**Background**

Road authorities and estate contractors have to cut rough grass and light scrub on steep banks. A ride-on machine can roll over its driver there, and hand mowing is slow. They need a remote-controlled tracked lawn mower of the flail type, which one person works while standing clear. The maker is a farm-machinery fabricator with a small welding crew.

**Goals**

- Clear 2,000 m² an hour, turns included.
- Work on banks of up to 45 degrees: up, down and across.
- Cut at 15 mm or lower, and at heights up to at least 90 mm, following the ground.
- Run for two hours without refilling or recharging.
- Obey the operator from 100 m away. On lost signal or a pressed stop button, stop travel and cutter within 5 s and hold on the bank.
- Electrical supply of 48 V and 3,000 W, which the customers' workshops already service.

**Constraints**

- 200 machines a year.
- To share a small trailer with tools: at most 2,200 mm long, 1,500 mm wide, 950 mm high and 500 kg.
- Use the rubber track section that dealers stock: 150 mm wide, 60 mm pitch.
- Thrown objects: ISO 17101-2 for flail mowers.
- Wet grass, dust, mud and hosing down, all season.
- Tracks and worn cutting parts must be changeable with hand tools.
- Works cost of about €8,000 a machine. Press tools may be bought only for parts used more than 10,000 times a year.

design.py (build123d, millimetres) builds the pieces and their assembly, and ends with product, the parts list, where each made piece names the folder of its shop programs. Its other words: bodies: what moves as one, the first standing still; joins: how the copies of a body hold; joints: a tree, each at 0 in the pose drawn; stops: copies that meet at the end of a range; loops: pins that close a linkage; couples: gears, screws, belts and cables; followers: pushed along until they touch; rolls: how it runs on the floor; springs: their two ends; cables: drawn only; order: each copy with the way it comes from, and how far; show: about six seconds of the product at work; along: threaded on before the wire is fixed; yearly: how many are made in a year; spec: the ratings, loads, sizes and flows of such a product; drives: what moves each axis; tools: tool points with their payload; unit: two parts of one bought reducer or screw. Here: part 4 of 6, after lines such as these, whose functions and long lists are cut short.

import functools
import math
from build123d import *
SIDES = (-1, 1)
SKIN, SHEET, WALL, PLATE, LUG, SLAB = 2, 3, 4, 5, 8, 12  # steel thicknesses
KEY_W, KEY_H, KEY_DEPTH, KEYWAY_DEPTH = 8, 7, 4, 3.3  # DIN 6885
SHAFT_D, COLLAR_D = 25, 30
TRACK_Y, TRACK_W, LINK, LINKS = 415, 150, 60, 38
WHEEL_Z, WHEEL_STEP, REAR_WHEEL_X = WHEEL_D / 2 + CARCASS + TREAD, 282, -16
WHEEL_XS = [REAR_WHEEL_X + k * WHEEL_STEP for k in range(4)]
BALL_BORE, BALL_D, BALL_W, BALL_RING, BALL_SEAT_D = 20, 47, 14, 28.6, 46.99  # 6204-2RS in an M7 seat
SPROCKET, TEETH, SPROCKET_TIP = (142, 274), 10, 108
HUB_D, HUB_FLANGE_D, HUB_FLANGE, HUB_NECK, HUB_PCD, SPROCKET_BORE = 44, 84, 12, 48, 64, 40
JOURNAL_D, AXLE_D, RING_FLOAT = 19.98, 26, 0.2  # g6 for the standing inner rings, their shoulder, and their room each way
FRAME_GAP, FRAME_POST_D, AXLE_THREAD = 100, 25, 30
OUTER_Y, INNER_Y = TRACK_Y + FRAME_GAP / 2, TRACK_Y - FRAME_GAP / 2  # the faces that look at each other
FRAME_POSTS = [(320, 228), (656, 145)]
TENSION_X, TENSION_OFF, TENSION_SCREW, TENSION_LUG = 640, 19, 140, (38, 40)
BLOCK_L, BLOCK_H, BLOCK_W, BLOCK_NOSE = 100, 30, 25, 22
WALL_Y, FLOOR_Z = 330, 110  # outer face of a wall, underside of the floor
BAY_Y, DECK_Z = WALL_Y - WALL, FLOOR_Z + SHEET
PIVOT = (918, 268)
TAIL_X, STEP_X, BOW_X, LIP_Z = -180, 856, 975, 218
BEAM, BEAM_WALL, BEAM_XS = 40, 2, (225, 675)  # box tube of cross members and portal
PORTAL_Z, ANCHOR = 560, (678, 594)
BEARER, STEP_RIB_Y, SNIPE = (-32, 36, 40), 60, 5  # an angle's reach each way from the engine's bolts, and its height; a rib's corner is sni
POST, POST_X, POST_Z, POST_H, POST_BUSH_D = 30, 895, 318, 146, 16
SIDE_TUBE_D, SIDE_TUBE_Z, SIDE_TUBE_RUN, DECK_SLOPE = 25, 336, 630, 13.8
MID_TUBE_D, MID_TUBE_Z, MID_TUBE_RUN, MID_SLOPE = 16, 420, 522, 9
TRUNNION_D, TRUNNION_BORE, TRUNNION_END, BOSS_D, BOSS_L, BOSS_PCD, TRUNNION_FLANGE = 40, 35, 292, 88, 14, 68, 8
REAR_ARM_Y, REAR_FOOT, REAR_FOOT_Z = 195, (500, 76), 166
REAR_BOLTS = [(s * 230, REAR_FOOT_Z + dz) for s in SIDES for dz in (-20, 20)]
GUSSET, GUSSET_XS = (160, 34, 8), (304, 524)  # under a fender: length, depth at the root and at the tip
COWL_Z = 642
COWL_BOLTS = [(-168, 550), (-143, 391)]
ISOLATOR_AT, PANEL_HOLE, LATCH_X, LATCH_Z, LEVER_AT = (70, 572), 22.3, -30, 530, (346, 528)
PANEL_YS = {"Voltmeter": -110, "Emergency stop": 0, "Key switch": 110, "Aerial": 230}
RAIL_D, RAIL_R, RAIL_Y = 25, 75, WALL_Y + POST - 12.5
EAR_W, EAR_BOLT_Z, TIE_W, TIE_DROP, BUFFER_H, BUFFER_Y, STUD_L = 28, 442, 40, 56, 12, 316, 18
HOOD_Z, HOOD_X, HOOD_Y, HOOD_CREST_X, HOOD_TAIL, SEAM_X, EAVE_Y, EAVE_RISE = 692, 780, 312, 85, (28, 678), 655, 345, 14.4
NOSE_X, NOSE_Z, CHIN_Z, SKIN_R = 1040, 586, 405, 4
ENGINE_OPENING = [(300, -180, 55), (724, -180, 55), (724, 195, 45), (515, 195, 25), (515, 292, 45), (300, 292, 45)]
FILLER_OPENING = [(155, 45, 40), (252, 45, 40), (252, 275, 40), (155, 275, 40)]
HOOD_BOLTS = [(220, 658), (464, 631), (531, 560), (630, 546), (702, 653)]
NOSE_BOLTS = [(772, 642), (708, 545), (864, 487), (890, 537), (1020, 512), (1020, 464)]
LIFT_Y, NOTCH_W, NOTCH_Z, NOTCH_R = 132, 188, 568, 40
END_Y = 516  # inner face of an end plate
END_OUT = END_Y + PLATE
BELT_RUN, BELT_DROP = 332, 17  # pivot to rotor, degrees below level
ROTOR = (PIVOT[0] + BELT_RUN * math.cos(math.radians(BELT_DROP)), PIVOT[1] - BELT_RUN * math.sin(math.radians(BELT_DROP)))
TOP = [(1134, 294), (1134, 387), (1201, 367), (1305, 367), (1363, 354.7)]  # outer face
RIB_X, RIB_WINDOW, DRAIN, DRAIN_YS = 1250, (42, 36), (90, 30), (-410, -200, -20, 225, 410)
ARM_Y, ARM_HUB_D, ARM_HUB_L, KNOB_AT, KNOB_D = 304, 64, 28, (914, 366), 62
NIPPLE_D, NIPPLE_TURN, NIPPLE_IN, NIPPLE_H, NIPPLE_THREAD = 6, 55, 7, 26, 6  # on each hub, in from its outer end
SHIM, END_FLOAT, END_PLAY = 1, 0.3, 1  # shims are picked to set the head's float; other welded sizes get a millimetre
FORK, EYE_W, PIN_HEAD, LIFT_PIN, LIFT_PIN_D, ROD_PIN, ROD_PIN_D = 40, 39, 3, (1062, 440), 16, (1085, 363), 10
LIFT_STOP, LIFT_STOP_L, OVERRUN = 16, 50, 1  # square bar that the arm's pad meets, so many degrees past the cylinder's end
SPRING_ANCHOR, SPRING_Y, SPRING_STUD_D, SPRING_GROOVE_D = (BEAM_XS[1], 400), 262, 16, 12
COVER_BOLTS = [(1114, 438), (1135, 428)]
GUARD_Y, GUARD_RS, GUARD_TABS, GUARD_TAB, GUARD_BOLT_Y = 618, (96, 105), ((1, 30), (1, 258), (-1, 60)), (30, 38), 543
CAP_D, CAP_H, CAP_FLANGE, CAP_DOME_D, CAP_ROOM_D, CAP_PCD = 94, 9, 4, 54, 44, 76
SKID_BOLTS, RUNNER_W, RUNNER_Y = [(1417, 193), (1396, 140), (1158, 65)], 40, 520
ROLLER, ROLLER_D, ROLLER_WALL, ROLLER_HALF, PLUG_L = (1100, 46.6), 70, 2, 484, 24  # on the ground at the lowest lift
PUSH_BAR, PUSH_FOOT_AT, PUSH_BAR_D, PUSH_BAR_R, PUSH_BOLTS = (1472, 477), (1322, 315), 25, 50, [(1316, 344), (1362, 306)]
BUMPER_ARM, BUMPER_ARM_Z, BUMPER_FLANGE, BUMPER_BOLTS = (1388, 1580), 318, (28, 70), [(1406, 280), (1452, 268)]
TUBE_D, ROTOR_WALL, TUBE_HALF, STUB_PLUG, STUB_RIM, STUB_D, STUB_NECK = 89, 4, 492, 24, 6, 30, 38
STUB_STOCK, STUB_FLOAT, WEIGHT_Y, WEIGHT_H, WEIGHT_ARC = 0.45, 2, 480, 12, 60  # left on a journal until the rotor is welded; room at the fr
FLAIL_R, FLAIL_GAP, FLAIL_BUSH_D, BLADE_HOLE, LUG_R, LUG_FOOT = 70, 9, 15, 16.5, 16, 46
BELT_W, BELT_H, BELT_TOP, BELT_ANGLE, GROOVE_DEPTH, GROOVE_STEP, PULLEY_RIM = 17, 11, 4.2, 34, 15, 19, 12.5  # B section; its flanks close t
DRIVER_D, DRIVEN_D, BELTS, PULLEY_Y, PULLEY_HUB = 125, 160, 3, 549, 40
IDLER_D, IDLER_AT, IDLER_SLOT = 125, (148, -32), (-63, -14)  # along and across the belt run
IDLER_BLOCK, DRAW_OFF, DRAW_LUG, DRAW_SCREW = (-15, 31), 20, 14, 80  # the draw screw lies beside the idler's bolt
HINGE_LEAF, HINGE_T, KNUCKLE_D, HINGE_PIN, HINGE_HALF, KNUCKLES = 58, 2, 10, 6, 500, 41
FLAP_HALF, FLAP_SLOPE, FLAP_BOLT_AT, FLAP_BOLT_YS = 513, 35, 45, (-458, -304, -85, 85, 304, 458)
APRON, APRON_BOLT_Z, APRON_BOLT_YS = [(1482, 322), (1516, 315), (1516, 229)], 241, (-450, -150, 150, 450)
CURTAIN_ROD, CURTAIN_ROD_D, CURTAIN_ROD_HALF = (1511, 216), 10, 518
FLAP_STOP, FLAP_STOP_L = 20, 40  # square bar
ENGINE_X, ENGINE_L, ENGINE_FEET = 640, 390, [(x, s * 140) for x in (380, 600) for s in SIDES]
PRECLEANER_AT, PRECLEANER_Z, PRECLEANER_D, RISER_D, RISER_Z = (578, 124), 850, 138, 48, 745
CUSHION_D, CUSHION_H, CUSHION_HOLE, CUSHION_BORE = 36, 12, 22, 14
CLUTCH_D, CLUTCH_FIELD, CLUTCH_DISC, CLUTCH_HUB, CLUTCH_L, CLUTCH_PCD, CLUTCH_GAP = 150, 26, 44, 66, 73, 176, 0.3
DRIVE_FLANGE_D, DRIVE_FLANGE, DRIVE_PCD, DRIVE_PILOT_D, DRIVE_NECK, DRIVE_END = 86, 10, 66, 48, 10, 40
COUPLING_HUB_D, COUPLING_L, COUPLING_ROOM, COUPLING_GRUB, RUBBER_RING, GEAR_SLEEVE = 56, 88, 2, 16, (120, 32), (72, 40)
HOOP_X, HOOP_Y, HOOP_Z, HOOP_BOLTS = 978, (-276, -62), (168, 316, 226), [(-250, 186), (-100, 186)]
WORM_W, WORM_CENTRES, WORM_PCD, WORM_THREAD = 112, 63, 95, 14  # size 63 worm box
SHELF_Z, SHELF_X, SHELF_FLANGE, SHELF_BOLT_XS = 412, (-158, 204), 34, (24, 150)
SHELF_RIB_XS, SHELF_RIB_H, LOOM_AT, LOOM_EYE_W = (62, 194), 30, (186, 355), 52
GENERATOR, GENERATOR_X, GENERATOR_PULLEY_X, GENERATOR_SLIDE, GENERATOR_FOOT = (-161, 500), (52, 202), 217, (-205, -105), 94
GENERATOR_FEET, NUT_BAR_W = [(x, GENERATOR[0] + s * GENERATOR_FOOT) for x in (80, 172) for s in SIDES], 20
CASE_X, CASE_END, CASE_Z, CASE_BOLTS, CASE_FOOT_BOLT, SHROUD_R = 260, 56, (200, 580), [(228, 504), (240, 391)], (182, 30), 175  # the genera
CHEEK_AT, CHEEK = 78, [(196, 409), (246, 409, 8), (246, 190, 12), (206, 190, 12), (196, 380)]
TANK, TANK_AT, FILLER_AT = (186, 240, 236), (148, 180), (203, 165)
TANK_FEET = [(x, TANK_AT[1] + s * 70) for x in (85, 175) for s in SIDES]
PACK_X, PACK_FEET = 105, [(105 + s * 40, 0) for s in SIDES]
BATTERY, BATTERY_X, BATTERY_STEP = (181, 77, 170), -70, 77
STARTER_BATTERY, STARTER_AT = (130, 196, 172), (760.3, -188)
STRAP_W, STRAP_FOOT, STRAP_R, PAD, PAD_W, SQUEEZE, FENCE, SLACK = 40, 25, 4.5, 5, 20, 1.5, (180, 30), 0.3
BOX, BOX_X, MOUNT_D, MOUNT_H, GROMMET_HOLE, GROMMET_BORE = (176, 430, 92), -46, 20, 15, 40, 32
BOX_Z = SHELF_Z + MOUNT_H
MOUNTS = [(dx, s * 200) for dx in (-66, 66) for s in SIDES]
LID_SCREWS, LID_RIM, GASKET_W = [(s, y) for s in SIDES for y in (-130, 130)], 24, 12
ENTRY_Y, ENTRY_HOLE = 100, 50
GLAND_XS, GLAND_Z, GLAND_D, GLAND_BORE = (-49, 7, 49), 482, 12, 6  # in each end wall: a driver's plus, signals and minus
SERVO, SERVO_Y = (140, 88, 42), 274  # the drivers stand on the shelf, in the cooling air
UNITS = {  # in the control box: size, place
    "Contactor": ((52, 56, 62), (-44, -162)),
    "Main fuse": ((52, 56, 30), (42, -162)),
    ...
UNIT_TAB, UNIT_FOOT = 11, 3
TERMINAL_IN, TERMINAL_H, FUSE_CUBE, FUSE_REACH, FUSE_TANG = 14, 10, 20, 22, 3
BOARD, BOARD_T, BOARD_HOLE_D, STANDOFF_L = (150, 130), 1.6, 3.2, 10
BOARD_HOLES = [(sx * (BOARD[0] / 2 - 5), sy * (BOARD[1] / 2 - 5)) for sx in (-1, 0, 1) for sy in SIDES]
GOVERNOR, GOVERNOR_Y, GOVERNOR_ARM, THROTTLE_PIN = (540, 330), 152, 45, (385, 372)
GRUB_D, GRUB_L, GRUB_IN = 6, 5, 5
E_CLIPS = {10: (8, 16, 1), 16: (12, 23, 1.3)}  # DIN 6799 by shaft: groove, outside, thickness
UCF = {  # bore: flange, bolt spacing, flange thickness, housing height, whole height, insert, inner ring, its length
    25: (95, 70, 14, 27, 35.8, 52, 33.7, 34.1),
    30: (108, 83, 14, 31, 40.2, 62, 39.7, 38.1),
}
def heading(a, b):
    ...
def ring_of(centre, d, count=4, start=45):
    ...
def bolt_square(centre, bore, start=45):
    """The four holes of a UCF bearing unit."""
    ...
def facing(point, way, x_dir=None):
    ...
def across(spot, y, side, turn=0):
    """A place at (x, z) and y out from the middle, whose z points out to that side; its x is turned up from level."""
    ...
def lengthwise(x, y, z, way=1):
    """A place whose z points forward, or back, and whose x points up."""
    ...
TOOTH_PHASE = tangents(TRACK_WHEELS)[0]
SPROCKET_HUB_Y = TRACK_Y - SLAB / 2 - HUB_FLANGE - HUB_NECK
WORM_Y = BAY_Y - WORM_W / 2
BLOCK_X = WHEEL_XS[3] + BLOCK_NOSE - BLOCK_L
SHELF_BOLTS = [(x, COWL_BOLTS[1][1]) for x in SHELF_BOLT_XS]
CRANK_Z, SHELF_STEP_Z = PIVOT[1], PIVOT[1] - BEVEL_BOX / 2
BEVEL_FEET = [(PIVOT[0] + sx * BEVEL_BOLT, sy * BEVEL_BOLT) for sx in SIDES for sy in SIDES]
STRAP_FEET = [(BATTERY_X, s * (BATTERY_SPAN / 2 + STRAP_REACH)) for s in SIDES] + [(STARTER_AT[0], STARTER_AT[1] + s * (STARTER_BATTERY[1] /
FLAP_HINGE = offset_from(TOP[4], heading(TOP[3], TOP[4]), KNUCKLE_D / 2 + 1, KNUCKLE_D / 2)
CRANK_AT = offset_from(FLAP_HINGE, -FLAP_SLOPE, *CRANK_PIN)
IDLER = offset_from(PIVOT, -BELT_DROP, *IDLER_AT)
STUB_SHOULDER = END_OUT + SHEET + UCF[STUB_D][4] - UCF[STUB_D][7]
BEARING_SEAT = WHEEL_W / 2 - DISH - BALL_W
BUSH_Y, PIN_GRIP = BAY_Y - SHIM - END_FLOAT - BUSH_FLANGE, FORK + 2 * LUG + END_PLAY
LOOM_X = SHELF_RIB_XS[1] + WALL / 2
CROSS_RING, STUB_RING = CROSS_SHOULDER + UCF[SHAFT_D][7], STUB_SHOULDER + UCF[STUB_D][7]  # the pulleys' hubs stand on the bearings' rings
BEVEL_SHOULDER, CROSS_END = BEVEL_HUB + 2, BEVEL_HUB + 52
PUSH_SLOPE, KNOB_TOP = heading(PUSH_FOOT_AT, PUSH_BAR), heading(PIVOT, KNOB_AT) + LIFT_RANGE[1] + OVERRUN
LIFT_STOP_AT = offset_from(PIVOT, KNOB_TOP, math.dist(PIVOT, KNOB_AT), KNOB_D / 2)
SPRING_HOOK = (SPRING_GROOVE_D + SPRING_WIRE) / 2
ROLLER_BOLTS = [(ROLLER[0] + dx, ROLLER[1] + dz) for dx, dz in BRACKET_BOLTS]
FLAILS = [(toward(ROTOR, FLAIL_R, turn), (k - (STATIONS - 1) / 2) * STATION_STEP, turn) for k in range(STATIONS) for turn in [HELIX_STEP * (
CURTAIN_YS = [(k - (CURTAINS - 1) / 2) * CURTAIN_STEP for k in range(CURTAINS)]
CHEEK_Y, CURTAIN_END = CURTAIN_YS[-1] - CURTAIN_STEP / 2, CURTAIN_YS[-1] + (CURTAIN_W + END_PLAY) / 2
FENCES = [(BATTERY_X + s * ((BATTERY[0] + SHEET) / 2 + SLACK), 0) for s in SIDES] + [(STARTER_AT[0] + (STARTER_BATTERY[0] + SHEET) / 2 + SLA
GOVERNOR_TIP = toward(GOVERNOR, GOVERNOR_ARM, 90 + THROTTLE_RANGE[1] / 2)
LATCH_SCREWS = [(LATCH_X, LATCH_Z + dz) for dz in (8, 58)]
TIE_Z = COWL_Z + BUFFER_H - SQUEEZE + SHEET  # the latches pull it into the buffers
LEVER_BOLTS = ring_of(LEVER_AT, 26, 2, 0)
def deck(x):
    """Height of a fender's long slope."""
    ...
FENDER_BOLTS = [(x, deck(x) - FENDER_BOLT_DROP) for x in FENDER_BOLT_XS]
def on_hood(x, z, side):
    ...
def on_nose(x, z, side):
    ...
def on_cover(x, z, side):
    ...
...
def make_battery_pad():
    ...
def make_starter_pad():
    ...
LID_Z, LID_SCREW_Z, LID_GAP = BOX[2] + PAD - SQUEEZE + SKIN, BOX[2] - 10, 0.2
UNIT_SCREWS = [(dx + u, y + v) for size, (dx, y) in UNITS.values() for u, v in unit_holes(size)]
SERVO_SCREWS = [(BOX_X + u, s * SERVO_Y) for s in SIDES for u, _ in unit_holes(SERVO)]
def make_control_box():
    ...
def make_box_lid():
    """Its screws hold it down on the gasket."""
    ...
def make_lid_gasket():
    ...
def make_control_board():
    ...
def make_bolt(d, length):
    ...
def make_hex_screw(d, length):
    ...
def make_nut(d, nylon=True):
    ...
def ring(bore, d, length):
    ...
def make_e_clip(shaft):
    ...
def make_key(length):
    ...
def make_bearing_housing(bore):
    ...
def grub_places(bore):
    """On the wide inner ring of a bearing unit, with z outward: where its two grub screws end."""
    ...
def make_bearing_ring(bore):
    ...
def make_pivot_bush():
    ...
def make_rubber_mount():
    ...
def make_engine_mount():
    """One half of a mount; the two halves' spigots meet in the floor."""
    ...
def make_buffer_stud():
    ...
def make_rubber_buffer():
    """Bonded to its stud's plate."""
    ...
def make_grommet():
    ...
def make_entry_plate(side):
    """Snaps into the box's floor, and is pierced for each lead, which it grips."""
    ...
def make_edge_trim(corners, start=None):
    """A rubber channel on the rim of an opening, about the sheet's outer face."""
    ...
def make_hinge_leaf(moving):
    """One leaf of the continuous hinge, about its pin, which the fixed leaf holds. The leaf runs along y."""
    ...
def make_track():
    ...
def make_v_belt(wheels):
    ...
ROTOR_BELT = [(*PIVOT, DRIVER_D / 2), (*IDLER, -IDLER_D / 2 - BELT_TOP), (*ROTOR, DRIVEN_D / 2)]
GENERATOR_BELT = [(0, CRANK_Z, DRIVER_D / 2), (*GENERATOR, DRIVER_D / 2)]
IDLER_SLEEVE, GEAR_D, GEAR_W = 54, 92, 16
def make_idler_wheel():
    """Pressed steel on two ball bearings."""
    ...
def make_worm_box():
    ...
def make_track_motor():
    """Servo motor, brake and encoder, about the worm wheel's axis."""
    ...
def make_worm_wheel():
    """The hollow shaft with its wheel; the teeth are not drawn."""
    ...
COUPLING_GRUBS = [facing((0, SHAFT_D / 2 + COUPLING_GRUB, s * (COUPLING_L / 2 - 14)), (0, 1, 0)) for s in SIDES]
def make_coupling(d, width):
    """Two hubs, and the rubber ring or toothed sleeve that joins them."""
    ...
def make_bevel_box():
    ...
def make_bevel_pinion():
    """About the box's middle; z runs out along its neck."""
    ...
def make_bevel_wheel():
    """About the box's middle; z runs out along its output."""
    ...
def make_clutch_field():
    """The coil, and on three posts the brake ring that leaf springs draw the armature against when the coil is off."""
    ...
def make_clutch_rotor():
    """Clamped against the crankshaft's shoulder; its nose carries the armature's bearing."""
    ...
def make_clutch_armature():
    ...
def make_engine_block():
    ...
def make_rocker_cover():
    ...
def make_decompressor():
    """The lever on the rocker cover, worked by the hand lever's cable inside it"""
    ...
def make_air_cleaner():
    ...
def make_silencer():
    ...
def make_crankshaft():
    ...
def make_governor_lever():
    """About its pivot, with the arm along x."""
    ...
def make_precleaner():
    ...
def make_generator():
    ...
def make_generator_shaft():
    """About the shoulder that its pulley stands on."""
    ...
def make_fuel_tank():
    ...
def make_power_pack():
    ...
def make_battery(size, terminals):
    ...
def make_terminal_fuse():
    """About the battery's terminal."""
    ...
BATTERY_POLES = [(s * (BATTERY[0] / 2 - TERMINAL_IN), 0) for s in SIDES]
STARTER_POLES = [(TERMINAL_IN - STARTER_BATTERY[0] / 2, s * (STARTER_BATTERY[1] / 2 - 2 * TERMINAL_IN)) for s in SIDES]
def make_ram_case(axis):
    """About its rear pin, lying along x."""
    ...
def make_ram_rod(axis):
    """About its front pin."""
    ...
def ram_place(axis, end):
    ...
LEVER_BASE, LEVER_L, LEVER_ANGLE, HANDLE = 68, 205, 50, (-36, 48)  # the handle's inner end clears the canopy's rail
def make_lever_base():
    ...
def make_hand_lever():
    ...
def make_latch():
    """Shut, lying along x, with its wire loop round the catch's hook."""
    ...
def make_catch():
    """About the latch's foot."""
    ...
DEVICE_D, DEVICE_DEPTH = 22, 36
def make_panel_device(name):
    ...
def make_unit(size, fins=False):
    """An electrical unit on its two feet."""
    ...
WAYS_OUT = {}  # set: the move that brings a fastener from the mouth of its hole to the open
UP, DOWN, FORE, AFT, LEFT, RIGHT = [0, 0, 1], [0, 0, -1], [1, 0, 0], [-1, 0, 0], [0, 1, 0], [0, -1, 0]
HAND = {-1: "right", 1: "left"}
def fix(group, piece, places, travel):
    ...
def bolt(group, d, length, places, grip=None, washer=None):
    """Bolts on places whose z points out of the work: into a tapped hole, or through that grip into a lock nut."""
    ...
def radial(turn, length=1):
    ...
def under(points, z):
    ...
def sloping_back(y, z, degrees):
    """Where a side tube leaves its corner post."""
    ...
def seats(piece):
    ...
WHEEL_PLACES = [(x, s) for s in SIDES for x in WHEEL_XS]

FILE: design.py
BALL_PLACES = [Pos(0, s * TRACK_Y, 0) * across((x, WHEEL_Z), BEARING_SEAT, end) for x, s in WHEEL_PLACES for end in SIDES] + [across(ROLLER, ROLLER_HALF - BALL_W, s) for s in SIDES]
SPROCKET_AXES = [across(SPROCKET, 0, s, TOOTH_PHASE) for s in SIDES]
SPROCKET_UNITS, CROSS_UNIT = [Pos(0, s * OUTER_Y, 0) * across(SPROCKET, 0, -s, 45) for s in SIDES], across(PIVOT, END_OUT, -1)
ROTOR_UNITS = [across(ROTOR, END_OUT + SHEET, s) for s in SIDES]
BEARING_RINGS = [
    *((name, at * Pos(0, 0, UCF[SHAFT_D][4] - UCF[SHAFT_D][7]), SHAFT_D) for name, at in zip(("right grubs", "left grubs", "cross shaft grubs"), [*SPROCKET_UNITS, CROSS_UNIT])),
    *(("rotor grubs", across(ROTOR, STUB_SHOULDER, s), STUB_D) for s in SIDES),
]
TENSION_YS = [(s, y) for s in SIDES for y in (INNER_Y - PLATE - TENSION_OFF, OUTER_Y + PLATE + TENSION_OFF)]
SIDE_TUBES = sloping_back(WALL_Y + SIDE_TUBE_D / 2, SIDE_TUBE_Z, DECK_SLOPE)
FORK_YS = [LIFT_Y + s * (FORK + LUG) / 2 for s in SIDES]
DRIVE_AXIS = lengthwise(ENGINE_X + CLUTCH_L, 0, CRANK_Z)
COUPLINGS = [DRIVE_AXIS * Pos(0, 0, DRIVE_FLANGE + DRIVE_NECK + COUPLING_ROOM + COUPLING_L / 2), across(PIVOT, BEVEL_SHOULDER + COUPLING_ROOM + COUPLING_L / 2, -1)]
IDLER_PLACE = across(IDLER, END_OUT, -1, -BELT_DROP)
DRAW_HEAD = IDLER_PLACE * facing((DRAW_OFF, DRAW_LUG - IDLER_AT[1], BLOCK_W / 2), (0, 1, 0), (0, 0, 1))
GLAND_PLACES = [across((BOX_X + dx, GLAND_Z), BOX[1] / 2, s) for s in SIDES for dx in GLAND_XS]
SPRING_SLOPE = heading(SPRING_ANCHOR, KNOB_AT)
SPRING_PLACES = [facing((SPRING_ANCHOR[0], s * SPRING_Y, SPRING_ANCHOR[1]), radial(SPRING_SLOPE), radial(SPRING_SLOPE + 90)) * Pos(0, 0, -SPRING_HOOK) for s in SIDES]
WEIGHT_TURNS = (90, 270)
GENERATOR_PULLEYS = [lengthwise(GENERATOR_PULLEY_X + 2 * PULLEY_RIM, 0, CRANK_Z, -1), lengthwise(GENERATOR_PULLEY_X, *GENERATOR)]
LATCH_PLACES = [across((LATCH_X, LATCH_Z), WALL_Y + SKIN, s, 90) for s in SIDES]
BUFFER_PLACES = [Pos(LATCH_X, s * BUFFER_Y, COWL_Z) for s in SIDES]
DEVICE_PLACES = {"Isolator": across(ISOLATOR_AT, WALL_Y + SKIN, -1), **{name: on_panel(y) for name, y in PANEL_YS.items()}}
BOARD_Z = STANDOFF_L - SKIN
LOOM_EYE = lengthwise(LOOM_X, *LOOM_AT)


def pole(k, front):
    return (BATTERY_X + BATTERY_POLES[front][0], (k - 1.5) * BATTERY_STEP, DECK_Z + BATTERY[2] + TERMINAL_H)


def starter_pole(k, dy=0):
    return (STARTER_AT[0] + STARTER_POLES[k][0], STARTER_AT[1] + STARTER_POLES[k][1] + dy, DECK_Z + STARTER_BATTERY[2] + TERMINAL_H)


def under_fender(x, side):
    """Where a gusset meets the flange and the deck."""
    a = math.radians(DECK_SLOPE)
    return facing((x, side * (WALL_Y + SKIN), deck(x) - SKIN / math.cos(a)), (-side * math.cos(a), 0, side * math.sin(a)), (0, side, 0))


FUSE_PLACES = [Pos(pole(0, 0)), Pos(starter_pole(0)) * Rot(0, 0, 90), Pos(pole(3, 0))]  # the third is the shunt's


def key(group, axis, d, seat):
    fix(group, f"Key 8x7x{seat[1]}", [axis * Pos(d / 2 - KEY_DEPTH, 0, seat[0])], 10)


def tube_ends(path, y=0):
    return [Pos(0, y, 0) * facing(a, Vector(*a) - Vector(*b)) for a, b in (path[:2], path[:-3:-1])]


for s, axis in zip(SIDES, SPROCKET_AXES):
    hand, axles = HAND[s], [(x, WHEEL_Z) for x in WHEEL_XS]
    inward = lambda spots, y: [Pos(0, s * y, 0) * across(p, 0, -s) for p in spots]
    bolt(f"{hand} gear motor", 8, 16, [across(p, WALL_Y, s) for p in ring_of(SPROCKET, WORM_PCD)])
    bolt(f"{hand} sprocket", 8, 25, [axis * Pos(*p, TRACK_Y + SLAB / 2) for p in ring_of((0, 0), HUB_PCD)])
    bolt(f"{hand} sprocket bearing", 10, 35, [across(p, OUTER_Y + PLATE, s) for p in bolt_square(SPROCKET, SHAFT_D, 0)], PLATE + UCF[SHAFT_D][2])
    bolt(f"{hand} inner axles", 12, 25, inward(axles[:3], INNER_Y - PLATE))
    bolt(f"{hand} inner axles", 12, 50, inward(axles[3:], INNER_Y - PLATE - BLOCK_W))
    bolt(f"{hand} outer axles", 12, 30, [across(p, OUTER_Y + PLATE, s) for p in axles[:3]], washer="Axle washer")
    bolt(f"{hand} outer axles", 12, 50, [across(axles[3], OUTER_Y + PLATE + BLOCK_W, s)])
    bolt(f"{hand} outer axles", 12, 25, [across(p, OUTER_Y + PLATE, s) for p in FRAME_POSTS])
    for seat in SPROCKET_SEATS:
        key(f"{hand} sprocket keys", axis, SHAFT_D, seat)
    fix(f"{hand} hub grub", "Grub screw", [axis * lengthwise(SHAFT_D / 2 - KEY_DEPTH + KEY_H + GRUB_L, 0, SPROCKET_HUB_Y + HUB_NECK / 2)], 2 * GRUB_L)
    bolt("shelf", 8, 16, [across(p, WALL_Y, s) for p in SHELF_BOLTS])
    bolt("cowl", 8, 20, [across(p, WALL_Y + sheets * SKIN, s) for p, sheets in zip(COWL_BOLTS, (2, 1))])
    fix(f"{hand} wall nut", "Weld nut M8", inward(COWL_BOLTS[:1], BAY_Y), 10)
    fix("shelf nuts", "Weld nut M8", inward(COWL_BOLTS[1:] + SHELF_BOLTS, BAY_Y - SHEET), 10)
    bolt("fenders", 8, 16, [Pos(0, s * BAY_Y, 0) * across(p, 0, -s) for p in FENDER_BOLTS])
    fix(f"{hand} fender nuts", "Weld nut M8", [across(p, WALL_Y + SKIN, s) for p in FENDER_BOLTS], 10)
    bolt("hood", 8, 16, flank_places(on_hood, s, HOOD_BOLTS) + flank_places(on_nose, s, NOSE_BOLTS), 2 * SKIN)
    bolt("canopy", 8, 16, [across((POST_X, EAR_BOLT_Z), WALL_Y + POST + SHEET, s)])
    bolt(f"{hand} trunnion", 8, 20, [across(p, WALL_Y + BOSS_L + TRUNNION_FLANGE, s) for p in ring_of(PIVOT, BOSS_PCD)])
    WAYS_OUT[f"{hand} trunnion"] = [0, 40 * s, 0]
    bolt("rotor bearings", 10, 35, [across(p, END_OUT + SHEET + UCF[STUB_D][2], s) for p in bolt_square(ROTOR, STUB_D)])
    bolt(f"{hand} skid", 10, 25, [across(p, END_OUT + PLATE, s) for p in SKID_BOLTS], 2 * PLATE)
    bolt("roller stubs", 12, 25, [across(ROLLER, END_Y, s)])
    bolt("roller brackets", 10, 20, [across(p, END_OUT, s) for p in ROLLER_BOLTS])
    bolt("push bar", 8, 20, [across(p, END_OUT + PLATE, s) for p in PUSH_BOLTS])
    fix("nipples", "Grease nipple", [across(PIVOT, BUSH_Y - NIPPLE_IN, s, NIPPLE_TURN) * lengthwise(ARM_HUB_D / 2, 0, 0)], NIPPLE_THREAD + 1)
    bolt("bumper", 8, 20, [across(p, END_OUT + WALL, s) for p in BUMPER_BOLTS])
    bolt("lift cover", 6, 10, [Pos(0, LIFT_Y, 0) * at for at in flank_places(on_cover, s, COVER_BOLTS)])
    fix(f"{hand} end nuts", "Weld nut M8", inward(PUSH_BOLTS + BUMPER_BOLTS, END_Y), 10)
    fix(f"{hand} end nuts", "Weld nut M10", inward(bolt_square(ROTOR, STUB_D), END_Y), 10)
    fix("latches", "Screw M5x10", [across(p, WALL_Y + SKIN + 2, s) for p in LATCH_SCREWS], 11)
    fix(f"{hand} latch nuts", "Weld nut M5", inward(LATCH_SCREWS, WALL_Y), 10)
    fix("buffers", "Lock nut M6", under([(LATCH_X, s * BUFFER_Y)], COWL_Z - SKIN), STUD_L)
    fix("rail plugs", "Tube plug 25", tube_ends(RAIL_PATH, s * RAIL_Y), 15)
for k, (s, y) in enumerate(TENSION_YS):
    fix(f"tension {k}", "Tension screw", [lengthwise(BLOCK_X - TENSION_SCREW, s * y, WHEEL_Z, -1)], BLOCK_X - TENSION_X + 1)
    fix(f"tension {k}", "Nut M12", [lengthwise(TENSION_X + SLAB, s * y, WHEEL_Z)], BLOCK_X - TENSION_X)
bolt("rear bar", 10, 25, [lengthwise(TAIL_X - PLATE, *p, -1) for p in REAR_BOLTS], PLATE + SHEET)
bolt("engine", 10, 50, under(ENGINE_FEET, FLOOR_Z - CUSHION_H), washer="End washer")
bolt("clutch", 8, 20, [lengthwise(ENGINE_X + 5, *p) for p in ring_of((0, CRANK_Z), CLUTCH_PCD)])
bolt("clutch hub", 10, 25, [lengthwise(ENGINE_X + CLUTCH_HUB, 0, CRANK_Z)], washer="End washer")
bolt("drive shaft", 8, 25, [DRIVE_AXIS * Pos(*p, DRIVE_FLANGE) for p in ring_of((0, 0), DRIVE_PCD)])
for group_name, at in zip(("rubber coupling", "gear coupling"), COUPLINGS):
    fix(group_name, "Long grub screw", [at * grub for grub in COUPLING_GRUBS], COUPLING_GRUB + 1)

bolt("coupling guard", 8, 16, [lengthwise(STEP_X, *p) for p in HOOP_BOLTS])
fix("coupling guard nuts", "Weld nut M8", [lengthwise(STEP_X - SHEET - SKIN, *p, -1) for p in HOOP_BOLTS], 10)
bolt("bevel box", 10, 20, under(BEVEL_FEET, SHELF_STEP_Z - SHEET))
bolt("power pack", 10, 20, under(PACK_FEET, FLOOR_Z))
bolt("straps", 8, 20, under(STRAP_FEET, FLOOR_Z), 2 * SHEET)
bolt("tank", 8, 16, under(TANK_FEET, SHELF_Z - SHEET))
bolt("generator", 8, 25, [Pos(*p, SHELF_Z + SLAB) for p in GENERATOR_FEET])
bolt("generator guard", 8, 16, [*(across(p, WALL_Y, -1) for p in CASE_BOLTS), Pos(*CASE_FOOT_BOLT, SHELF_Z + SKIN)])
fix("generator guard nuts", "Weld nut M8", [Pos(0, SKIN - BAY_Y, 0) * across(p, 0, 1) for p in CASE_BOLTS], 10)
fix("shelf nuts", "Weld nut M8", under([CASE_FOOT_BOLT], SHELF_Z - SHEET), 10)
bolt("crank pulley", 10, 25, [GENERATOR_PULLEYS[0] * Pos(0, 0, 2 * PULLEY_RIM)], washer="End washer")
bolt("generator pulley", 10, 25, [GENERATOR_PULLEYS[1] * Pos(0, 0, 2 * PULLEY_RIM)], washer="End washer")
bolt("driving pulley", 10, 25, [across(PIVOT, CROSS_RING + PULLEY_HUB, -1)], washer="End washer")
bolt("rotor pulley", 10, 25, [across(ROTOR, STUB_RING + PULLEY_HUB, -1)], washer="End washer")
bolt("cross shaft bearing", 10, 35, [across(p, END_OUT + UCF[SHAFT_D][2], -1) for p in bolt_square(PIVOT, SHAFT_D)], PLATE + UCF[SHAFT_D][2])
bolt("idler", 12, 100, [IDLER_PLACE * Pos(0, 0, -PLATE) * Rot(180, 0, 0)], PLATE + BLOCK_W + IDLER_SLEEVE)  # from inside, so that its flange bridges the slot
fix("draw screw", "Draw screw", [DRAW_HEAD], DRAW_SCREW + 1)
fix("draw screw", "Lock nut M10", [DRAW_HEAD * Pos(0, 0, IDLER_AT[1] - DRAW_LUG - BLOCK_H / 2) * Rot(180, 0, 0)], DRAW_SCREW + IDLER_AT[1] - DRAW_LUG - BLOCK_H / 2 + 1)
bolt("guard", 8, 12, [on_guard(*tab, GUARD_BOLT_Y) for tab in GUARD_TABS])
for p, y, turn in FLAILS:
    s = -1 if y > 0 else 1
    bolts, nuts = (f"flail {kind} {turn % 360} {HAND[s]}" for kind in ("bolts", "nuts"))
    bolt(bolts, 10, 35, [Pos(0, y, 0) * across(p, FLAIL_GAP / 2 + PLATE, s)])
    fix(nuts, "Lock nut M10", [Pos(0, y, 0) * across(p, FLAIL_GAP / 2 + PLATE, -s)], 24)
    WAYS_OUT.update({bolts: radial(turn - 90 * s, 160), nuts: radial(turn, 100)})
FLAIL_ROWS = [name for name in WAYS_OUT if name.startswith("flail")]
WAYS_OUT.update({"clutch": [70, 0, 0], "straps": [-30, 0, 0], "hand lever": [100, 0, 0]})
bolt("flap", 8, 16, FLAP_BOLTS, SHEET + HINGE_T)
bolt("apron", 6, 16, APRON_BOLTS, SKIN + SHEET)
bolt("hand lever", 6, 16, [Pos(0, -BAY_Y, 0) * across(p, 0, 1) for p in LEVER_BOLTS])
for group_name, seat in zip(("coupling key", "pulley key"), CROSS_SEATS):
    key(group_name, across(PIVOT, 0, -1), SHAFT_D, seat)
for group_name, at, bore in BEARING_RINGS:
    fix(group_name, "Grub screw", [at * grub for grub in grub_places(bore)], GRUB_L + 1)
key("drive shaft key", DRIVE_AXIS, SHAFT_D, DRIVE_SEATS[0])
key("rotor key", across(ROTOR, 0, -1), STUB_D, STUB_SEATS[0])
CAP_SCREWS = [across(p, GUARD_Y + SKIN + CAP_FLANGE, -1) for centre in (PIVOT, ROTOR) for p in ring_of(centre, CAP_PCD)]
fix("caps", "Screw M4x10", CAP_SCREWS, 11)
fix("cap nuts", "Weld nut M4", [at * Pos(0, 0, -SKIN - CAP_FLANGE) * Rot(180, 0, 0) for at in CAP_SCREWS], 10)
fix("box units", "Screw M4x12", [Pos(in_box(*p, UNIT_FOOT)) for p in UNIT_SCREWS], 13)
fix("box units", "Lock nut M4", under([in_box(*p)[:2] for p in UNIT_SCREWS], BOX_Z), 8)
fix("drivers", "Screw M4x12", [Pos(*p, SHELF_Z + UNIT_FOOT) for p in SERVO_SCREWS], 13)
fix("drivers", "Lock nut M4", under(SERVO_SCREWS, SHELF_Z - SHEET), 8)
fix("glands", "Cable gland", GLAND_PLACES, 9)
fix("glands", "Gland nut", [at * Pos(0, 0, -SKIN) * Rot(180, 0, 0) for at in GLAND_PLACES], 8)
fix("lid", "Screw M4x10", [lengthwise(BOX_X + s * (BOX[0] / 2 + SKIN + LID_GAP), y, BOX_Z + LID_SCREW_Z, s) for s, y in LID_SCREWS], 11)
fix("lid nuts", "Clinch nut", [lengthwise(BOX_X + s * (BOX[0] / 2 - SKIN), y, BOX_Z + LID_SCREW_Z, -s) for s, y in LID_SCREWS], 5)
fix("terminal fuses", "Screw M5x10", [at * Pos(0, 0, FUSE_TANG) for at in FUSE_PLACES], 11)
fix("board", "Screw M3x6", [Pos(in_box(x, y, BOARD_Z + BOARD_T)) for x, y in BOARD_HOLES], 7)
fix("mounts below", "Lock nut M6", under([(BOX_X + dx, y) for dx, y in MOUNTS], SHELF_Z - SHEET), STUD_L)
fix("mounts above", "Lock nut M6", [Pos(in_box(*p)) for p in MOUNTS], STUD_L)
fix("throttle case", "Shoulder screw", [across(THROTTLE_PIN, GOVERNOR_Y + 10, 1)], 21)
fix("throttle rod", "Shoulder screw", [across(GOVERNOR_TIP, GOVERNOR_Y + 10, 1)], 21)
fix("rear bar plugs", "Tube plug 25", tube_ends(REAR_BAR_PATH), 15)
fix("push bar plugs", "Tube plug 25", tube_ends(PUSH_BAR_PATH), 15)
fix("side tube plugs", "Tube plug 25", [at * Pos(0, 0, SIDE_TUBE_L) for at in SIDE_TUBES], 15)
fix("bumper plugs", "Tube plug 32", tube_ends(BUMPER_PATH), 15)
for name, at in DEVICE_PLACES.items():
    fix(name, "Panel nut", [at * Pos(0, 0, -SKIN) * Rot(180, 0, 0)], DEVICE_DEPTH)
PINS = [(ANCHOR, LIFT_PIN_D), (LIFT_PIN, LIFT_PIN_D), (ROD_PIN, ROD_PIN_D), (CRANK_AT, ROD_PIN_D)]
PIN_PLACES = [Pos(0, LIFT_Y, 0) * across(p, PIN_GRIP / 2, -1, 90) for p, _ in PINS]
CLIP_PLACES = [at * Pos(0, 0, -PIN_GRIP - E_CLIPS[d][2]) * Rot(0, 0, 90) for at, (_, d) in zip(PIN_PLACES, PINS)] + [across(CURTAIN_ROD, CURTAIN_END + 0.25, s, 180) for s in SIDES]


def side_plates(y):
    """A plate's middle plane, right and left."""
    return [Pos(0, s * y, 0) for s in SIDES]


def inside_flank(place, depth):
    return [Location(flank(place, s).offset(s * depth)) for s in SIDES]


def box_unit(name):
    size, place = UNITS[name]
    return Pos(in_box(*place)) * make_unit(size)


def copies(piece, places):
    return [at * piece for at in places]


if __name__ == "__main__":
    engine, clutch = Pos(ENGINE_X, 0, CRANK_Z), lengthwise(ENGINE_X, 0, CRANK_Z)
    worm_boxes = [Pos(SPROCKET[0], s * WORM_Y, SPROCKET[1]) for s in SIDES]
    hinge = Pos(FLAP_HINGE[0], 0, FLAP_HINGE[1])
    flails = [Pos(0, y, 0) * across(p, 0, 1, turn) for p, y, turn in FLAILS]
    assembly = Compound(children=[
        Location() * make_floor(),  # Floor-1
        *copies(make_wall(), side_plates(WALL_Y - WALL / 2)),  # Wall
        *copies(make_cross_member(), [across((x, DECK_Z + BEAM / 2), PLATE - INNER_Y, 1) for x in BEAM_XS]),  # Cross member
        *copies(make_engine_bearer(), [Pos(sum(BEAM_XS) / 2, y, DECK_Z) * Rot(0, 0, 180 * (y < 0)) for _, y in ENGINE_FEET[:2]]),  # Engine bearer
        *copies(make_step_rib(), side_plates(STEP_RIB_Y)),  # Step rib
        *copies(make_battery_fence(), [Pos(*p, DECK_Z) for p in FENCES]),  # Battery fence
        *copies(make_portal_post(), [Pos(BEAM_XS[1], s * (BAY_Y - BEAM / 2), DECK_Z + BEAM) for s in SIDES]),  # Portal post
        across((BEAM_XS[1], PORTAL_Z - BEAM / 2), -BAY_Y, 1) * make_portal_bar(),  # Portal bar-1
        *copies(make_portal_stud(), [across(SPRING_ANCHOR, 0, s) for s in SIDES]),  # Portal stud
        *copies(make_portal_lug(), [Pos(0, y, 0) for y in FORK_YS]),  # Portal lug
        *copies(make_pivot_boss(), [across(PIVOT, WALL_Y, s) for s in SIDES]),  # Pivot boss
        *copies(make_lift_stop(), [facing((LIFT_STOP_AT[0], s * (BAY_Y - LIFT_STOP / 2), LIFT_STOP_AT[1]), radial(KNOB_TOP + 90), LEFT) for s in SIDES]),  # Lift stop
        *copies(make_corner_post(), [Pos(POST_X, s * (WALL_Y + POST / 2), POST_Z) for s in SIDES]),  # Corner post
        *copies(make_post_bush(), [across((POST_X, EAR_BOLT_Z), WALL_Y - WALL, s) for s in SIDES]),  # Post bush
        *copies(make_side_tube(), SIDE_TUBES),  # Side tube
        *copies(make_mid_tube(), sloping_back(WALL_Y + MID_TUBE_D / 2, MID_TUBE_Z, MID_SLOPE)),  # Middle tube
        *copies(make_trunnion(), [across(PIVOT, WALL_Y + BOSS_L, s) for s in SIDES]),  # Trunnion
        Location() * make_rear_bar(),  # Rear bar-1
        *copies(make_rear_arm(), side_plates(REAR_ARM_Y)),  # Rear arm
        Pos(TAIL_X, 0, REAR_FOOT_Z) * make_rear_foot(),  # Rear foot-1
        *copies(make_inner_plate(), side_plates(INNER_Y - PLATE / 2)),  # Inner track plate
        *copies(make_outer_plate(), side_plates(OUTER_Y + PLATE / 2)),  # Outer track plate
        *copies(make_frame_post(), [across(p, INNER_Y, s) for s in SIDES for p in FRAME_POSTS]),  # Frame post
        *copies(make_tension_lug(), [Pos(TENSION_X, s * y, WHEEL_Z) * Rot(180 * (s * (y - TRACK_Y) < 0), 0, 0) for s, y in TENSION_YS]),  # Tension lug
        *copies(make_tension_block(), [Pos(0, s * TRACK_Y, 0) * across((WHEEL_XS[3], WHEEL_Z), FRAME_GAP / 2 + PLATE, s * end) for s in SIDES for end in SIDES]),  # Tension block
        *copies(make_road_wheel(), [across((x, WHEEL_Z), TRACK_Y, s) for x, s in WHEEL_PLACES]),  # Road wheel
        *copies(make_axle(), [across((x, WHEEL_Z), TRACK_Y, s) for x, s in WHEEL_PLACES]),  # Axle
        *copies(make_wheel_spacer(), [at * Pos(0, 0, BALL_W + RING_FLOAT) for at in BALL_PLACES[:-2]]),  # Wheel spacer
        *copies(ring(BALL_RING + 0.1, BALL_D, BALL_W), BALL_PLACES),  # Ball bearing outer ring
        *copies(ring(BALL_BORE, BALL_RING, BALL_W), BALL_PLACES),  # Ball bearing inner ring
        *copies(make_sprocket_shaft(), SPROCKET_AXES),  # Sprocket shaft
        *copies(make_sprocket_hub(), [at * Pos(0, 0, SPROCKET_HUB_Y) for at in SPROCKET_AXES]),  # Sprocket hub
        *copies(make_sprocket(), [at * Pos(0, 0, TRACK_Y - SLAB / 2) for at in SPROCKET_AXES]),  # Sprocket
        *copies(make_bearing_housing(SHAFT_D), SPROCKET_UNITS),  # Shaft bearing
        *copies(make_bearing_ring(SHAFT_D), [at for _, at, _ in BEARING_RINGS[:2]]),  # Shaft bearing ring
        *copies(make_track(), side_plates(TRACK_Y)),  # Track
        *copies(make_worm_box(), worm_boxes),  # Worm box
        *copies(make_track_motor(), worm_boxes),  # Track motor
        *copies(make_worm_wheel(), [at * Pos(0, 0, WORM_Y) for at in SPROCKET_AXES]),  # Worm wheel
        *copies(make_engine_mount(), [Pos(*p, DECK_Z + WALL) for p in ENGINE_FEET] + under(ENGINE_FEET, FLOOR_Z)),  # Engine mount
        *copies(ring(10.5, CUSHION_BORE, 2 * CUSHION_H + SHEET + WALL), [Pos(*p, FLOOR_Z - CUSHION_H) for p in ENGINE_FEET]),  # Mount sleeve
        engine * make_engine_block(),  # Engine block-1
        engine * make_rocker_cover(),  # Rocker cover-1
        engine * make_decompressor(),  # Decompressor-1
        engine * make_air_cleaner(),  # Air cleaner-1
        engine * make_silencer(),  # Silencer-1
        engine * make_crankshaft(),  # Crankshaft-1
        across(GOVERNOR, GOVERNOR_Y, 1, heading(GOVERNOR, GOVERNOR_TIP)) * make_governor_lever(),  # Governor lever-1
        ram_place("throttle", 0) * make_ram_case("throttle"),  # Throttle actuator-1
        ram_place("throttle", 1) * make_ram_rod("throttle"),  # Throttle rod-1
        Pos(*PRECLEANER_AT, RISER_Z) * make_precleaner(),  # Pre-cleaner-1
        clutch * make_clutch_field(),  # Clutch field-1
        clutch * make_clutch_rotor(),  # Clutch rotor-1
        clutch * make_clutch_armature(),  # Clutch armature-1
        DRIVE_AXIS * make_drive_shaft(),  # Drive shaft-1
        COUPLINGS[0] * make_coupling(*RUBBER_RING),  # Rubber coupling-1
        Pos(PIVOT[0], 0, CRANK_Z) * make_bevel_box(),  # Bevel box-1
        lengthwise(PIVOT[0], 0, CRANK_Z, -1) * make_bevel_pinion(),  # Bevel pinion-1
        across(PIVOT, 0, -1) * make_bevel_wheel(),  # Bevel wheel-1
        COUPLINGS[1] * make_coupling(*GEAR_SLEEVE),  # Gear coupling-1
        Location() * make_coupling_guard(),  # Coupling guard-1
        Pos(PACK_X, 0, DECK_Z) * make_power_pack(),  # Power pack-1
        ram_place("lift", 0) * make_ram_case("lift"),  # Lift cylinder-1
        ram_place("lift", 1) * make_ram_rod("lift"),  # Piston rod-1
        *copies(make_float_spring(), SPRING_PLACES),  # Float spring
        *copies(make_battery(BATTERY, BATTERY_POLES), [Pos(BATTERY_X, (k - 1.5) * BATTERY_STEP, DECK_Z) for k in range(4)]),  # Drive battery
        Pos(BATTERY_X, 0, DECK_Z + BATTERY[2] - SQUEEZE) * make_battery_pad(),  # Battery pad-1
        Pos(BATTERY_X, 0, DECK_Z) * make_battery_strap(),  # Battery strap-1
        Pos(*STARTER_AT, DECK_Z) * make_battery(STARTER_BATTERY, STARTER_POLES),  # Starter battery-1
        Pos(*STARTER_AT, DECK_Z + STARTER_BATTERY[2] - SQUEEZE) * make_starter_pad(),  # Starter pad-1
        Pos(*STARTER_AT, DECK_Z) * make_starter_strap(),  # Starter strap-1
        FUSE_PLACES[0] * make_terminal_fuse(),  # Battery fuse-1
        FUSE_PLACES[1] * make_terminal_fuse(),  # Starter battery fuse-1
        FUSE_PLACES[2] * make_terminal_fuse(),  # Battery shunt-1
        Location() * make_shelf(),  # Shelf-1
        *copies(make_shelf_rib(), [Pos(x, 0, SHELF_Z - SHEET) for x in SHELF_RIB_XS]),  # Shelf rib
        LOOM_EYE * make_loom_eye(),  # Loom eye-1
        Pos(0, CHEEK_AT, 0) * make_pulley_cheek(),  # Pulley cheek-1
        *copies(make_nut_bar(), [Pos(x, GENERATOR[0], SHELF_Z - SHEET) for x, _ in GENERATOR_FEET[::2]]),  # Nut bar
        Location() * make_generator_guard(),  # Generator guard-1
        Location() * make_generator_shield(),  # Generator shield-1
        Pos(0, *GENERATOR) * make_generator(),  # Generator-1
        GENERATOR_PULLEYS[1] * make_generator_shaft(),  # Generator shaft-1
        *copies(make_generator_pulley(), GENERATOR_PULLEYS),  # Generator pulley
        Location(Plane.YZ.offset(GENERATOR_PULLEY_X + PULLEY_RIM)) * make_v_belt(GENERATOR_BELT),  # Generator belt-1
        Pos(*TANK_AT, SHELF_Z) * make_fuel_tank(),  # Fuel tank-1
        *copies(make_rubber_mount(), [Pos(BOX_X + dx, y, SHELF_Z) for dx, y in MOUNTS]),  # Rubber mount
        Pos(BOX_X, 0, BOX_Z) * make_control_box(),  # Control box-1
        Pos(BOX_X, 0, BOX_Z + LID_Z) * make_box_lid(),  # Box lid-1
        Pos(BOX_X, 0, BOX_Z + LID_Z - SKIN - PAD) * make_lid_gasket(),  # Lid gasket-1
        Pos(BOX_X, -ENTRY_Y, BOX_Z) * make_entry_plate(-1),  # Right entry plate-1
        Pos(BOX_X, ENTRY_Y, BOX_Z) * make_entry_plate(1),  # Left entry plate-1
        LOOM_EYE * make_grommet(),  # Grommet-1
        *copies(ring(3, 4.2, STANDOFF_L), [Pos(in_box(x, y, -SKIN)) for x, y in BOARD_HOLES]),  # Standoff
        Pos(in_box(0, 0, BOARD_Z)) * make_control_board(),  # Control board-1
        *copies(make_unit(SERVO, fins=True), [Pos(BOX_X, s * SERVO_Y, SHELF_Z) * Rot(0, 0, 180 * (s < 0)) for s in SIDES]),  # Servo driver
        box_unit("Contactor"),  # Contactor-1
        box_unit("Main fuse"),  # Main fuse-1
        box_unit("Branch fuse"),  # Branch fuse-1
        box_unit("Tilt switch"),  # Tilt switch-1
        box_unit("Starter relay"),  # Starter relay-1
        box_unit("Receiver"),  # Receiver-1
        box_unit("Converter"),  # Converter-1
        box_unit("Accessory fuse"),  # Accessory fuse-1
        DEVICE_PLACES["Isolator"] * make_panel_device("Isolator"),  # Isolator-1
        DEVICE_PLACES["Voltmeter"] * make_panel_device("Voltmeter"),  # Voltmeter-1
        DEVICE_PLACES["Emergency stop"] * make_panel_device("Emergency stop"),  # Emergency stop-1
        DEVICE_PLACES["Key switch"] * make_panel_device("Key switch"),  # Key switch-1
        DEVICE_PLACES["Aerial"] * make_panel_device("Aerial"),  # Aerial-1
        across(LEVER_AT, WALL_Y, -1) * make_lever_base(),  # Lever base-1
        across(LEVER_AT, WALL_Y + LEVER_BASE, -1, LEVER_ANGLE) * make_hand_lever(),  # Hand lever-1
        Location() * make_right_fender(),  # Right fender-1
        Location() * make_left_fender(),  # Left fender-1
        *copies(make_fender_gusset(), [under_fender(x, s) for s in SIDES for x in GUSSET_XS]),  # Fender gusset
        Pos(0, -WALL_Y - SKIN / 2, 0) * make_right_cowl_side(),  # Right cowl side-1
        Pos(0, WALL_Y + SKIN / 2, 0) * make_left_cowl_side(),  # Left cowl side-1
        Location() * make_cowl_back(),  # Cowl back-1
        *copies(make_cowl_lap(), side_plates(WALL_Y + 1.5 * SKIN)),  # Cowl lap
        *copies(make_buffer_stud(), BUFFER_PLACES),  # Buffer stud
        *copies(make_rubber_buffer(), BUFFER_PLACES),  # Rubber buffer
        *copies(make_latch(), LATCH_PLACES),  # Latch
        *copies(make_catch(), LATCH_PLACES),  # Catch
        *copies(make_rail(), side_plates(RAIL_Y)),  # Rail
        *copies(make_rail_ear(), [Pos(POST_X, s * (WALL_Y + POST + SHEET / 2), EAR_BOLT_Z) for s in SIDES]),  # Rail ear
        Pos(LATCH_X, 0, TIE_Z) * make_rail_tie(),  # Rail tie-1
        *copies(make_hood_screen(), inside_flank(on_hood, 1.5 * SKIN)),  # Hood screen
        *copies(make_nose_screen(), inside_flank(on_nose, 1.5 * SKIN)),  # Nose screen
        Location() * make_hood(),  # Hood-1
        Location() * make_nose(),  # Nose-1
        Pos(0, 0, HOOD_Z) * make_edge_trim(ENGINE_OPENING),  # Engine opening trim-1
        Pos(0, 0, HOOD_Z) * make_edge_trim(FILLER_OPENING),  # Filler trim-1
        Location(Plane.YZ.offset(NOSE_X)) * make_edge_trim(NOTCH, CHIN_Z),  # Notch trim-1
        Pos(0, -END_Y - PLATE / 2, 0) * make_right_end_plate(),  # Right end plate-1
        Pos(0, END_Y + PLATE / 2, 0) * make_left_end_plate(),  # Left end plate-1
        Location() * make_rotor_shell(),  # Rotor shell-1
        Location() * make_head_top(),  # Head top-1
        Pos(RIB_X, 0, 0) * make_head_rib(),  # Head rib-1
        *copies(make_flap_stop(), [lengthwise(FLAP_LIP_X - SHEET, s * (END_Y - FLAP_STOP / 2), APRON_BOLT_Z, -1) for s in SIDES]),  # Flap stop
        *copies(make_lift_arm(), side_plates(ARM_Y)),  # Lift arm
        *copies(make_arm_hub(), [across(PIVOT, BUSH_Y - ARM_HUB_L, s, NIPPLE_TURN) for s in SIDES]),  # Arm hub
        *copies(make_pivot_bush(), [across(PIVOT, BUSH_Y, s, NIPPLE_TURN) for s in SIDES]),  # Pivot bush
        *copies(ring(TRUNNION_D, 50, SHIM), [across(PIVOT, BAY_Y - SHIM, s) for s in SIDES]),  # Shim
        *copies(make_arm_knob(), [across(KNOB_AT, ARM_Y + LUG / 2, s) for s in SIDES]),  # Arm pad
        *copies(make_arm_stud(), [across(KNOB_AT, 0, s) for s in SIDES]),  # Arm stud

        across(PIVOT, SHAFT_GUARD_Y, -1) * make_shaft_guard(),  # Shaft guard-1
        *copies(make_lift_lug(), [Pos(0, y, 0) for y in FORK_YS]),  # Lift lug
        *copies(make_cover_bracket(), [Pos(0, LIFT_Y, 0) * at for at in inside_flank(on_cover, SKIN + LUG / 2)]),  # Cover bracket
        Pos(0, LIFT_Y, 0) * make_lift_cover(),  # Lift cover-1
        *copies(make_lift_pin(), PIN_PLACES[:2]),  # Lift pin
        *copies(make_push_rod_pin(), PIN_PLACES[2:]),  # Push rod pin
        *copies(make_e_clip(LIFT_PIN_D), CLIP_PLACES[:2]),  # E-clip 12
        *copies(make_e_clip(ROD_PIN_D), CLIP_PLACES[2:]),  # E-clip 8
        *copies(make_guard_tab(), [on_guard(*tab, GUARD_BOLT_Y, SKIN) for tab in GUARD_TABS]),  # Guard tab
        Location() * make_guard_band(),  # Guard band-1
        Pos(0, -GUARD_Y, 0) * make_guard_face(),  # Guard face-1
        *copies(make_guard_cap(), [across(p, GUARD_Y + SKIN, -1) for p in (PIVOT, ROTOR)]),  # Guard cap
        *copies(make_skid_plate(), side_plates(END_OUT + PLATE / 2)),  # Skid plate
        *copies(make_skid_runner(), side_plates(RUNNER_Y)),  # Skid runner
        across(ROLLER, 4 - ROLLER_HALF, 1) * make_roller_tube(),  # Roller tube-1
        *copies(make_roller_end(), [across(ROLLER, ROLLER_HALF, s) for s in SIDES]),  # Roller end
        *copies(make_roller_stub(), [across(ROLLER, ROLLER_HALF, s) for s in SIDES]),  # Roller stub
        *copies(make_roller_bracket(), [Pos(ROLLER[0], s * (END_Y - LUG / 2), ROLLER[1]) for s in SIDES]),  # Roller bracket
        Location() * make_push_bar(),  # Push bar-1
        Pos(PUSH_FOOT_AT[0], 0, PUSH_FOOT_AT[1]) * Rot(0, -PUSH_SLOPE, 0) * make_push_screen(),  # Push screen-1
        *copies(make_push_bar_foot(), side_plates(END_OUT + PLATE / 2)),  # Push bar foot
        Location() * make_bumper(),  # Bumper-1
        Pos(0, -END_OUT, 0) * make_right_bumper_arm(),  # Right bumper arm-1
        Pos(0, END_OUT, 0) * make_left_bumper_arm(),  # Left bumper arm-1
        across(ROTOR, -TUBE_HALF, 1) * make_rotor_tube(),  # Rotor tube-1
        across(ROTOR, 0, -1) * make_driven_stub(),  # Driven stub-1
        across(ROTOR, 0, 1) * make_free_stub(),  # Free stub-1
        *copies(make_balance_weight(), [across(ROTOR, WEIGHT_Y, s, turn) for turn in WEIGHT_TURNS for s in SIDES]),  # Balance weight
        *copies(make_flail_lug(), [at * Rot(turn, 0, 0) * Pos(0, 0, FLAIL_GAP / 2) for at in flails for turn in (0, 180)]),  # Flail lug
        *copies(make_blade(), [at * Rot(turn, 0, 0) * Pos(0, 0, 0.1) for at in flails for turn in (0, 180)]),  # Blade
        *copies(ring(10.2, FLAIL_BUSH_D, FLAIL_GAP), [at * Pos(0, 0, -FLAIL_GAP / 2) for at in flails]),  # Flail bush
        Pos(ROTOR[0], -END_OUT - SHEET / 2, ROTOR[1]) * make_right_carrier(),  # Right carrier-1
        Pos(ROTOR[0], END_OUT + SHEET / 2, ROTOR[1]) * make_left_carrier(),  # Left carrier-1
        *copies(make_bearing_housing(STUB_D), ROTOR_UNITS),  # Rotor bearing
        *copies(make_bearing_ring(STUB_D), [at for _, at, _ in BEARING_RINGS[3:]]),  # Rotor bearing ring
        across(PIVOT, 0, -1) * make_cross_shaft(),  # Cross shaft-1
        CROSS_UNIT * make_bearing_housing(SHAFT_D),  # Cross shaft bearing-1
        BEARING_RINGS[2][1] * make_bearing_ring(SHAFT_D),  # Cross shaft bearing ring-1
        across(PIVOT, PULLEY_Y, -1) * make_driving_pulley(),  # Driving pulley-1
        across(ROTOR, PULLEY_Y, -1) * make_rotor_pulley(),  # Rotor pulley-1
        *copies(make_v_belt(ROTOR_BELT), [Location(Plane.XZ.offset(PULLEY_Y + PULLEY_RIM + k * GROOVE_STEP)) for k in range(BELTS)]),  # Rotor belt
        DRAW_HEAD * make_idler_lug(),  # Idler lug-1
        IDLER_PLACE * make_idler_spacer(),  # Idler spacer-1
        IDLER_PLACE * Pos(0, 0, BLOCK_W) * ring(12.2, 20, IDLER_SLEEVE),  # Idler sleeve-1
        across(IDLER, PULLEY_Y, -1) * make_idler_wheel(),  # Idler wheel-1
        hinge * Rot(0, -heading(TOP[3], TOP[4]), 0) * make_hinge_leaf(False),  # Fixed leaf-1
        hinge * Rot(0, FLAP_SLOPE, 0) * make_hinge_leaf(True),  # Moving leaf-1
        Location() * make_flap(),  # Flap-1
        Location() * make_apron(),  # Apron-1
        *copies(make_flap_cheek(), side_plates(CHEEK_Y)),  # Flap cheek
        *copies(make_flap_crank(), [Pos(0, y, 0) for y in FORK_YS]),  # Flap crank
        across(CURTAIN_ROD, 0, 1) * make_curtain_rod(),  # Curtain rod-1
        *copies(make_curtain_plate(), [Pos(CURTAIN_ROD[0], y, CURTAIN_ROD[1]) for y in CURTAIN_YS]),  # Curtain plate
        ram_place("flap", 0) * make_ram_case("flap"),  # Flap actuator-1
        ram_place("flap", 1) * make_ram_rod("flap"),  # Flap rod-1
        *copies(make_key(32), seats("Key 8x7x32")),  # Key 8x7x32
        *copies(make_key(70), seats("Key 8x7x70")),  # Key 8x7x70
        *copies(make_key(90), seats("Key 8x7x90")),  # Key 8x7x90
        *copies(make_bolt(6, 10), seats("Bolt M6x10")),  # Bolt M6x10
        *copies(make_bolt(6, 16), seats("Bolt M6x16")),  # Bolt M6x16
        *copies(make_bolt(8, 12), seats("Bolt M8x12")),  # Bolt M8x12
        *copies(make_bolt(8, 16), seats("Bolt M8x16")),  # Bolt M8x16
        *copies(make_bolt(8, 20), seats("Bolt M8x20")),  # Bolt M8x20
        *copies(make_bolt(8, 25), seats("Bolt M8x25")),  # Bolt M8x25
        *copies(make_bolt(10, 20), seats("Bolt M10x20")),  # Bolt M10x20
        *copies(make_bolt(10, 25), seats("Bolt M10x25")),  # Bolt M10x25
        *copies(make_bolt(10, 35), seats("Bolt M10x35")),  # Bolt M10x35
        *copies(make_bolt(10, 50), seats("Bolt M10x50")),  # Bolt M10x50
        *copies(make_bolt(12, 25), seats("Bolt M12x25")),  # Bolt M12x25
        *copies(make_bolt(12, 30), seats("Bolt M12x30")),  # Bolt M12x30
        *copies(make_bolt(12, 50), seats("Bolt M12x50")),  # Bolt M12x50
        *copies(make_bolt(12, 100), seats("Bolt M12x100")),  # Bolt M12x100
        *copies(make_hex_screw(12, TENSION_SCREW), seats("Tension screw")),  # Tension screw
        *copies(make_hex_screw(10, DRAW_SCREW), seats("Draw screw")),  # Draw screw
        *copies(make_nut(4), seats("Lock nut M4")),  # Lock nut M4
        *copies(make_nut(6), seats("Lock nut M6")),  # Lock nut M6
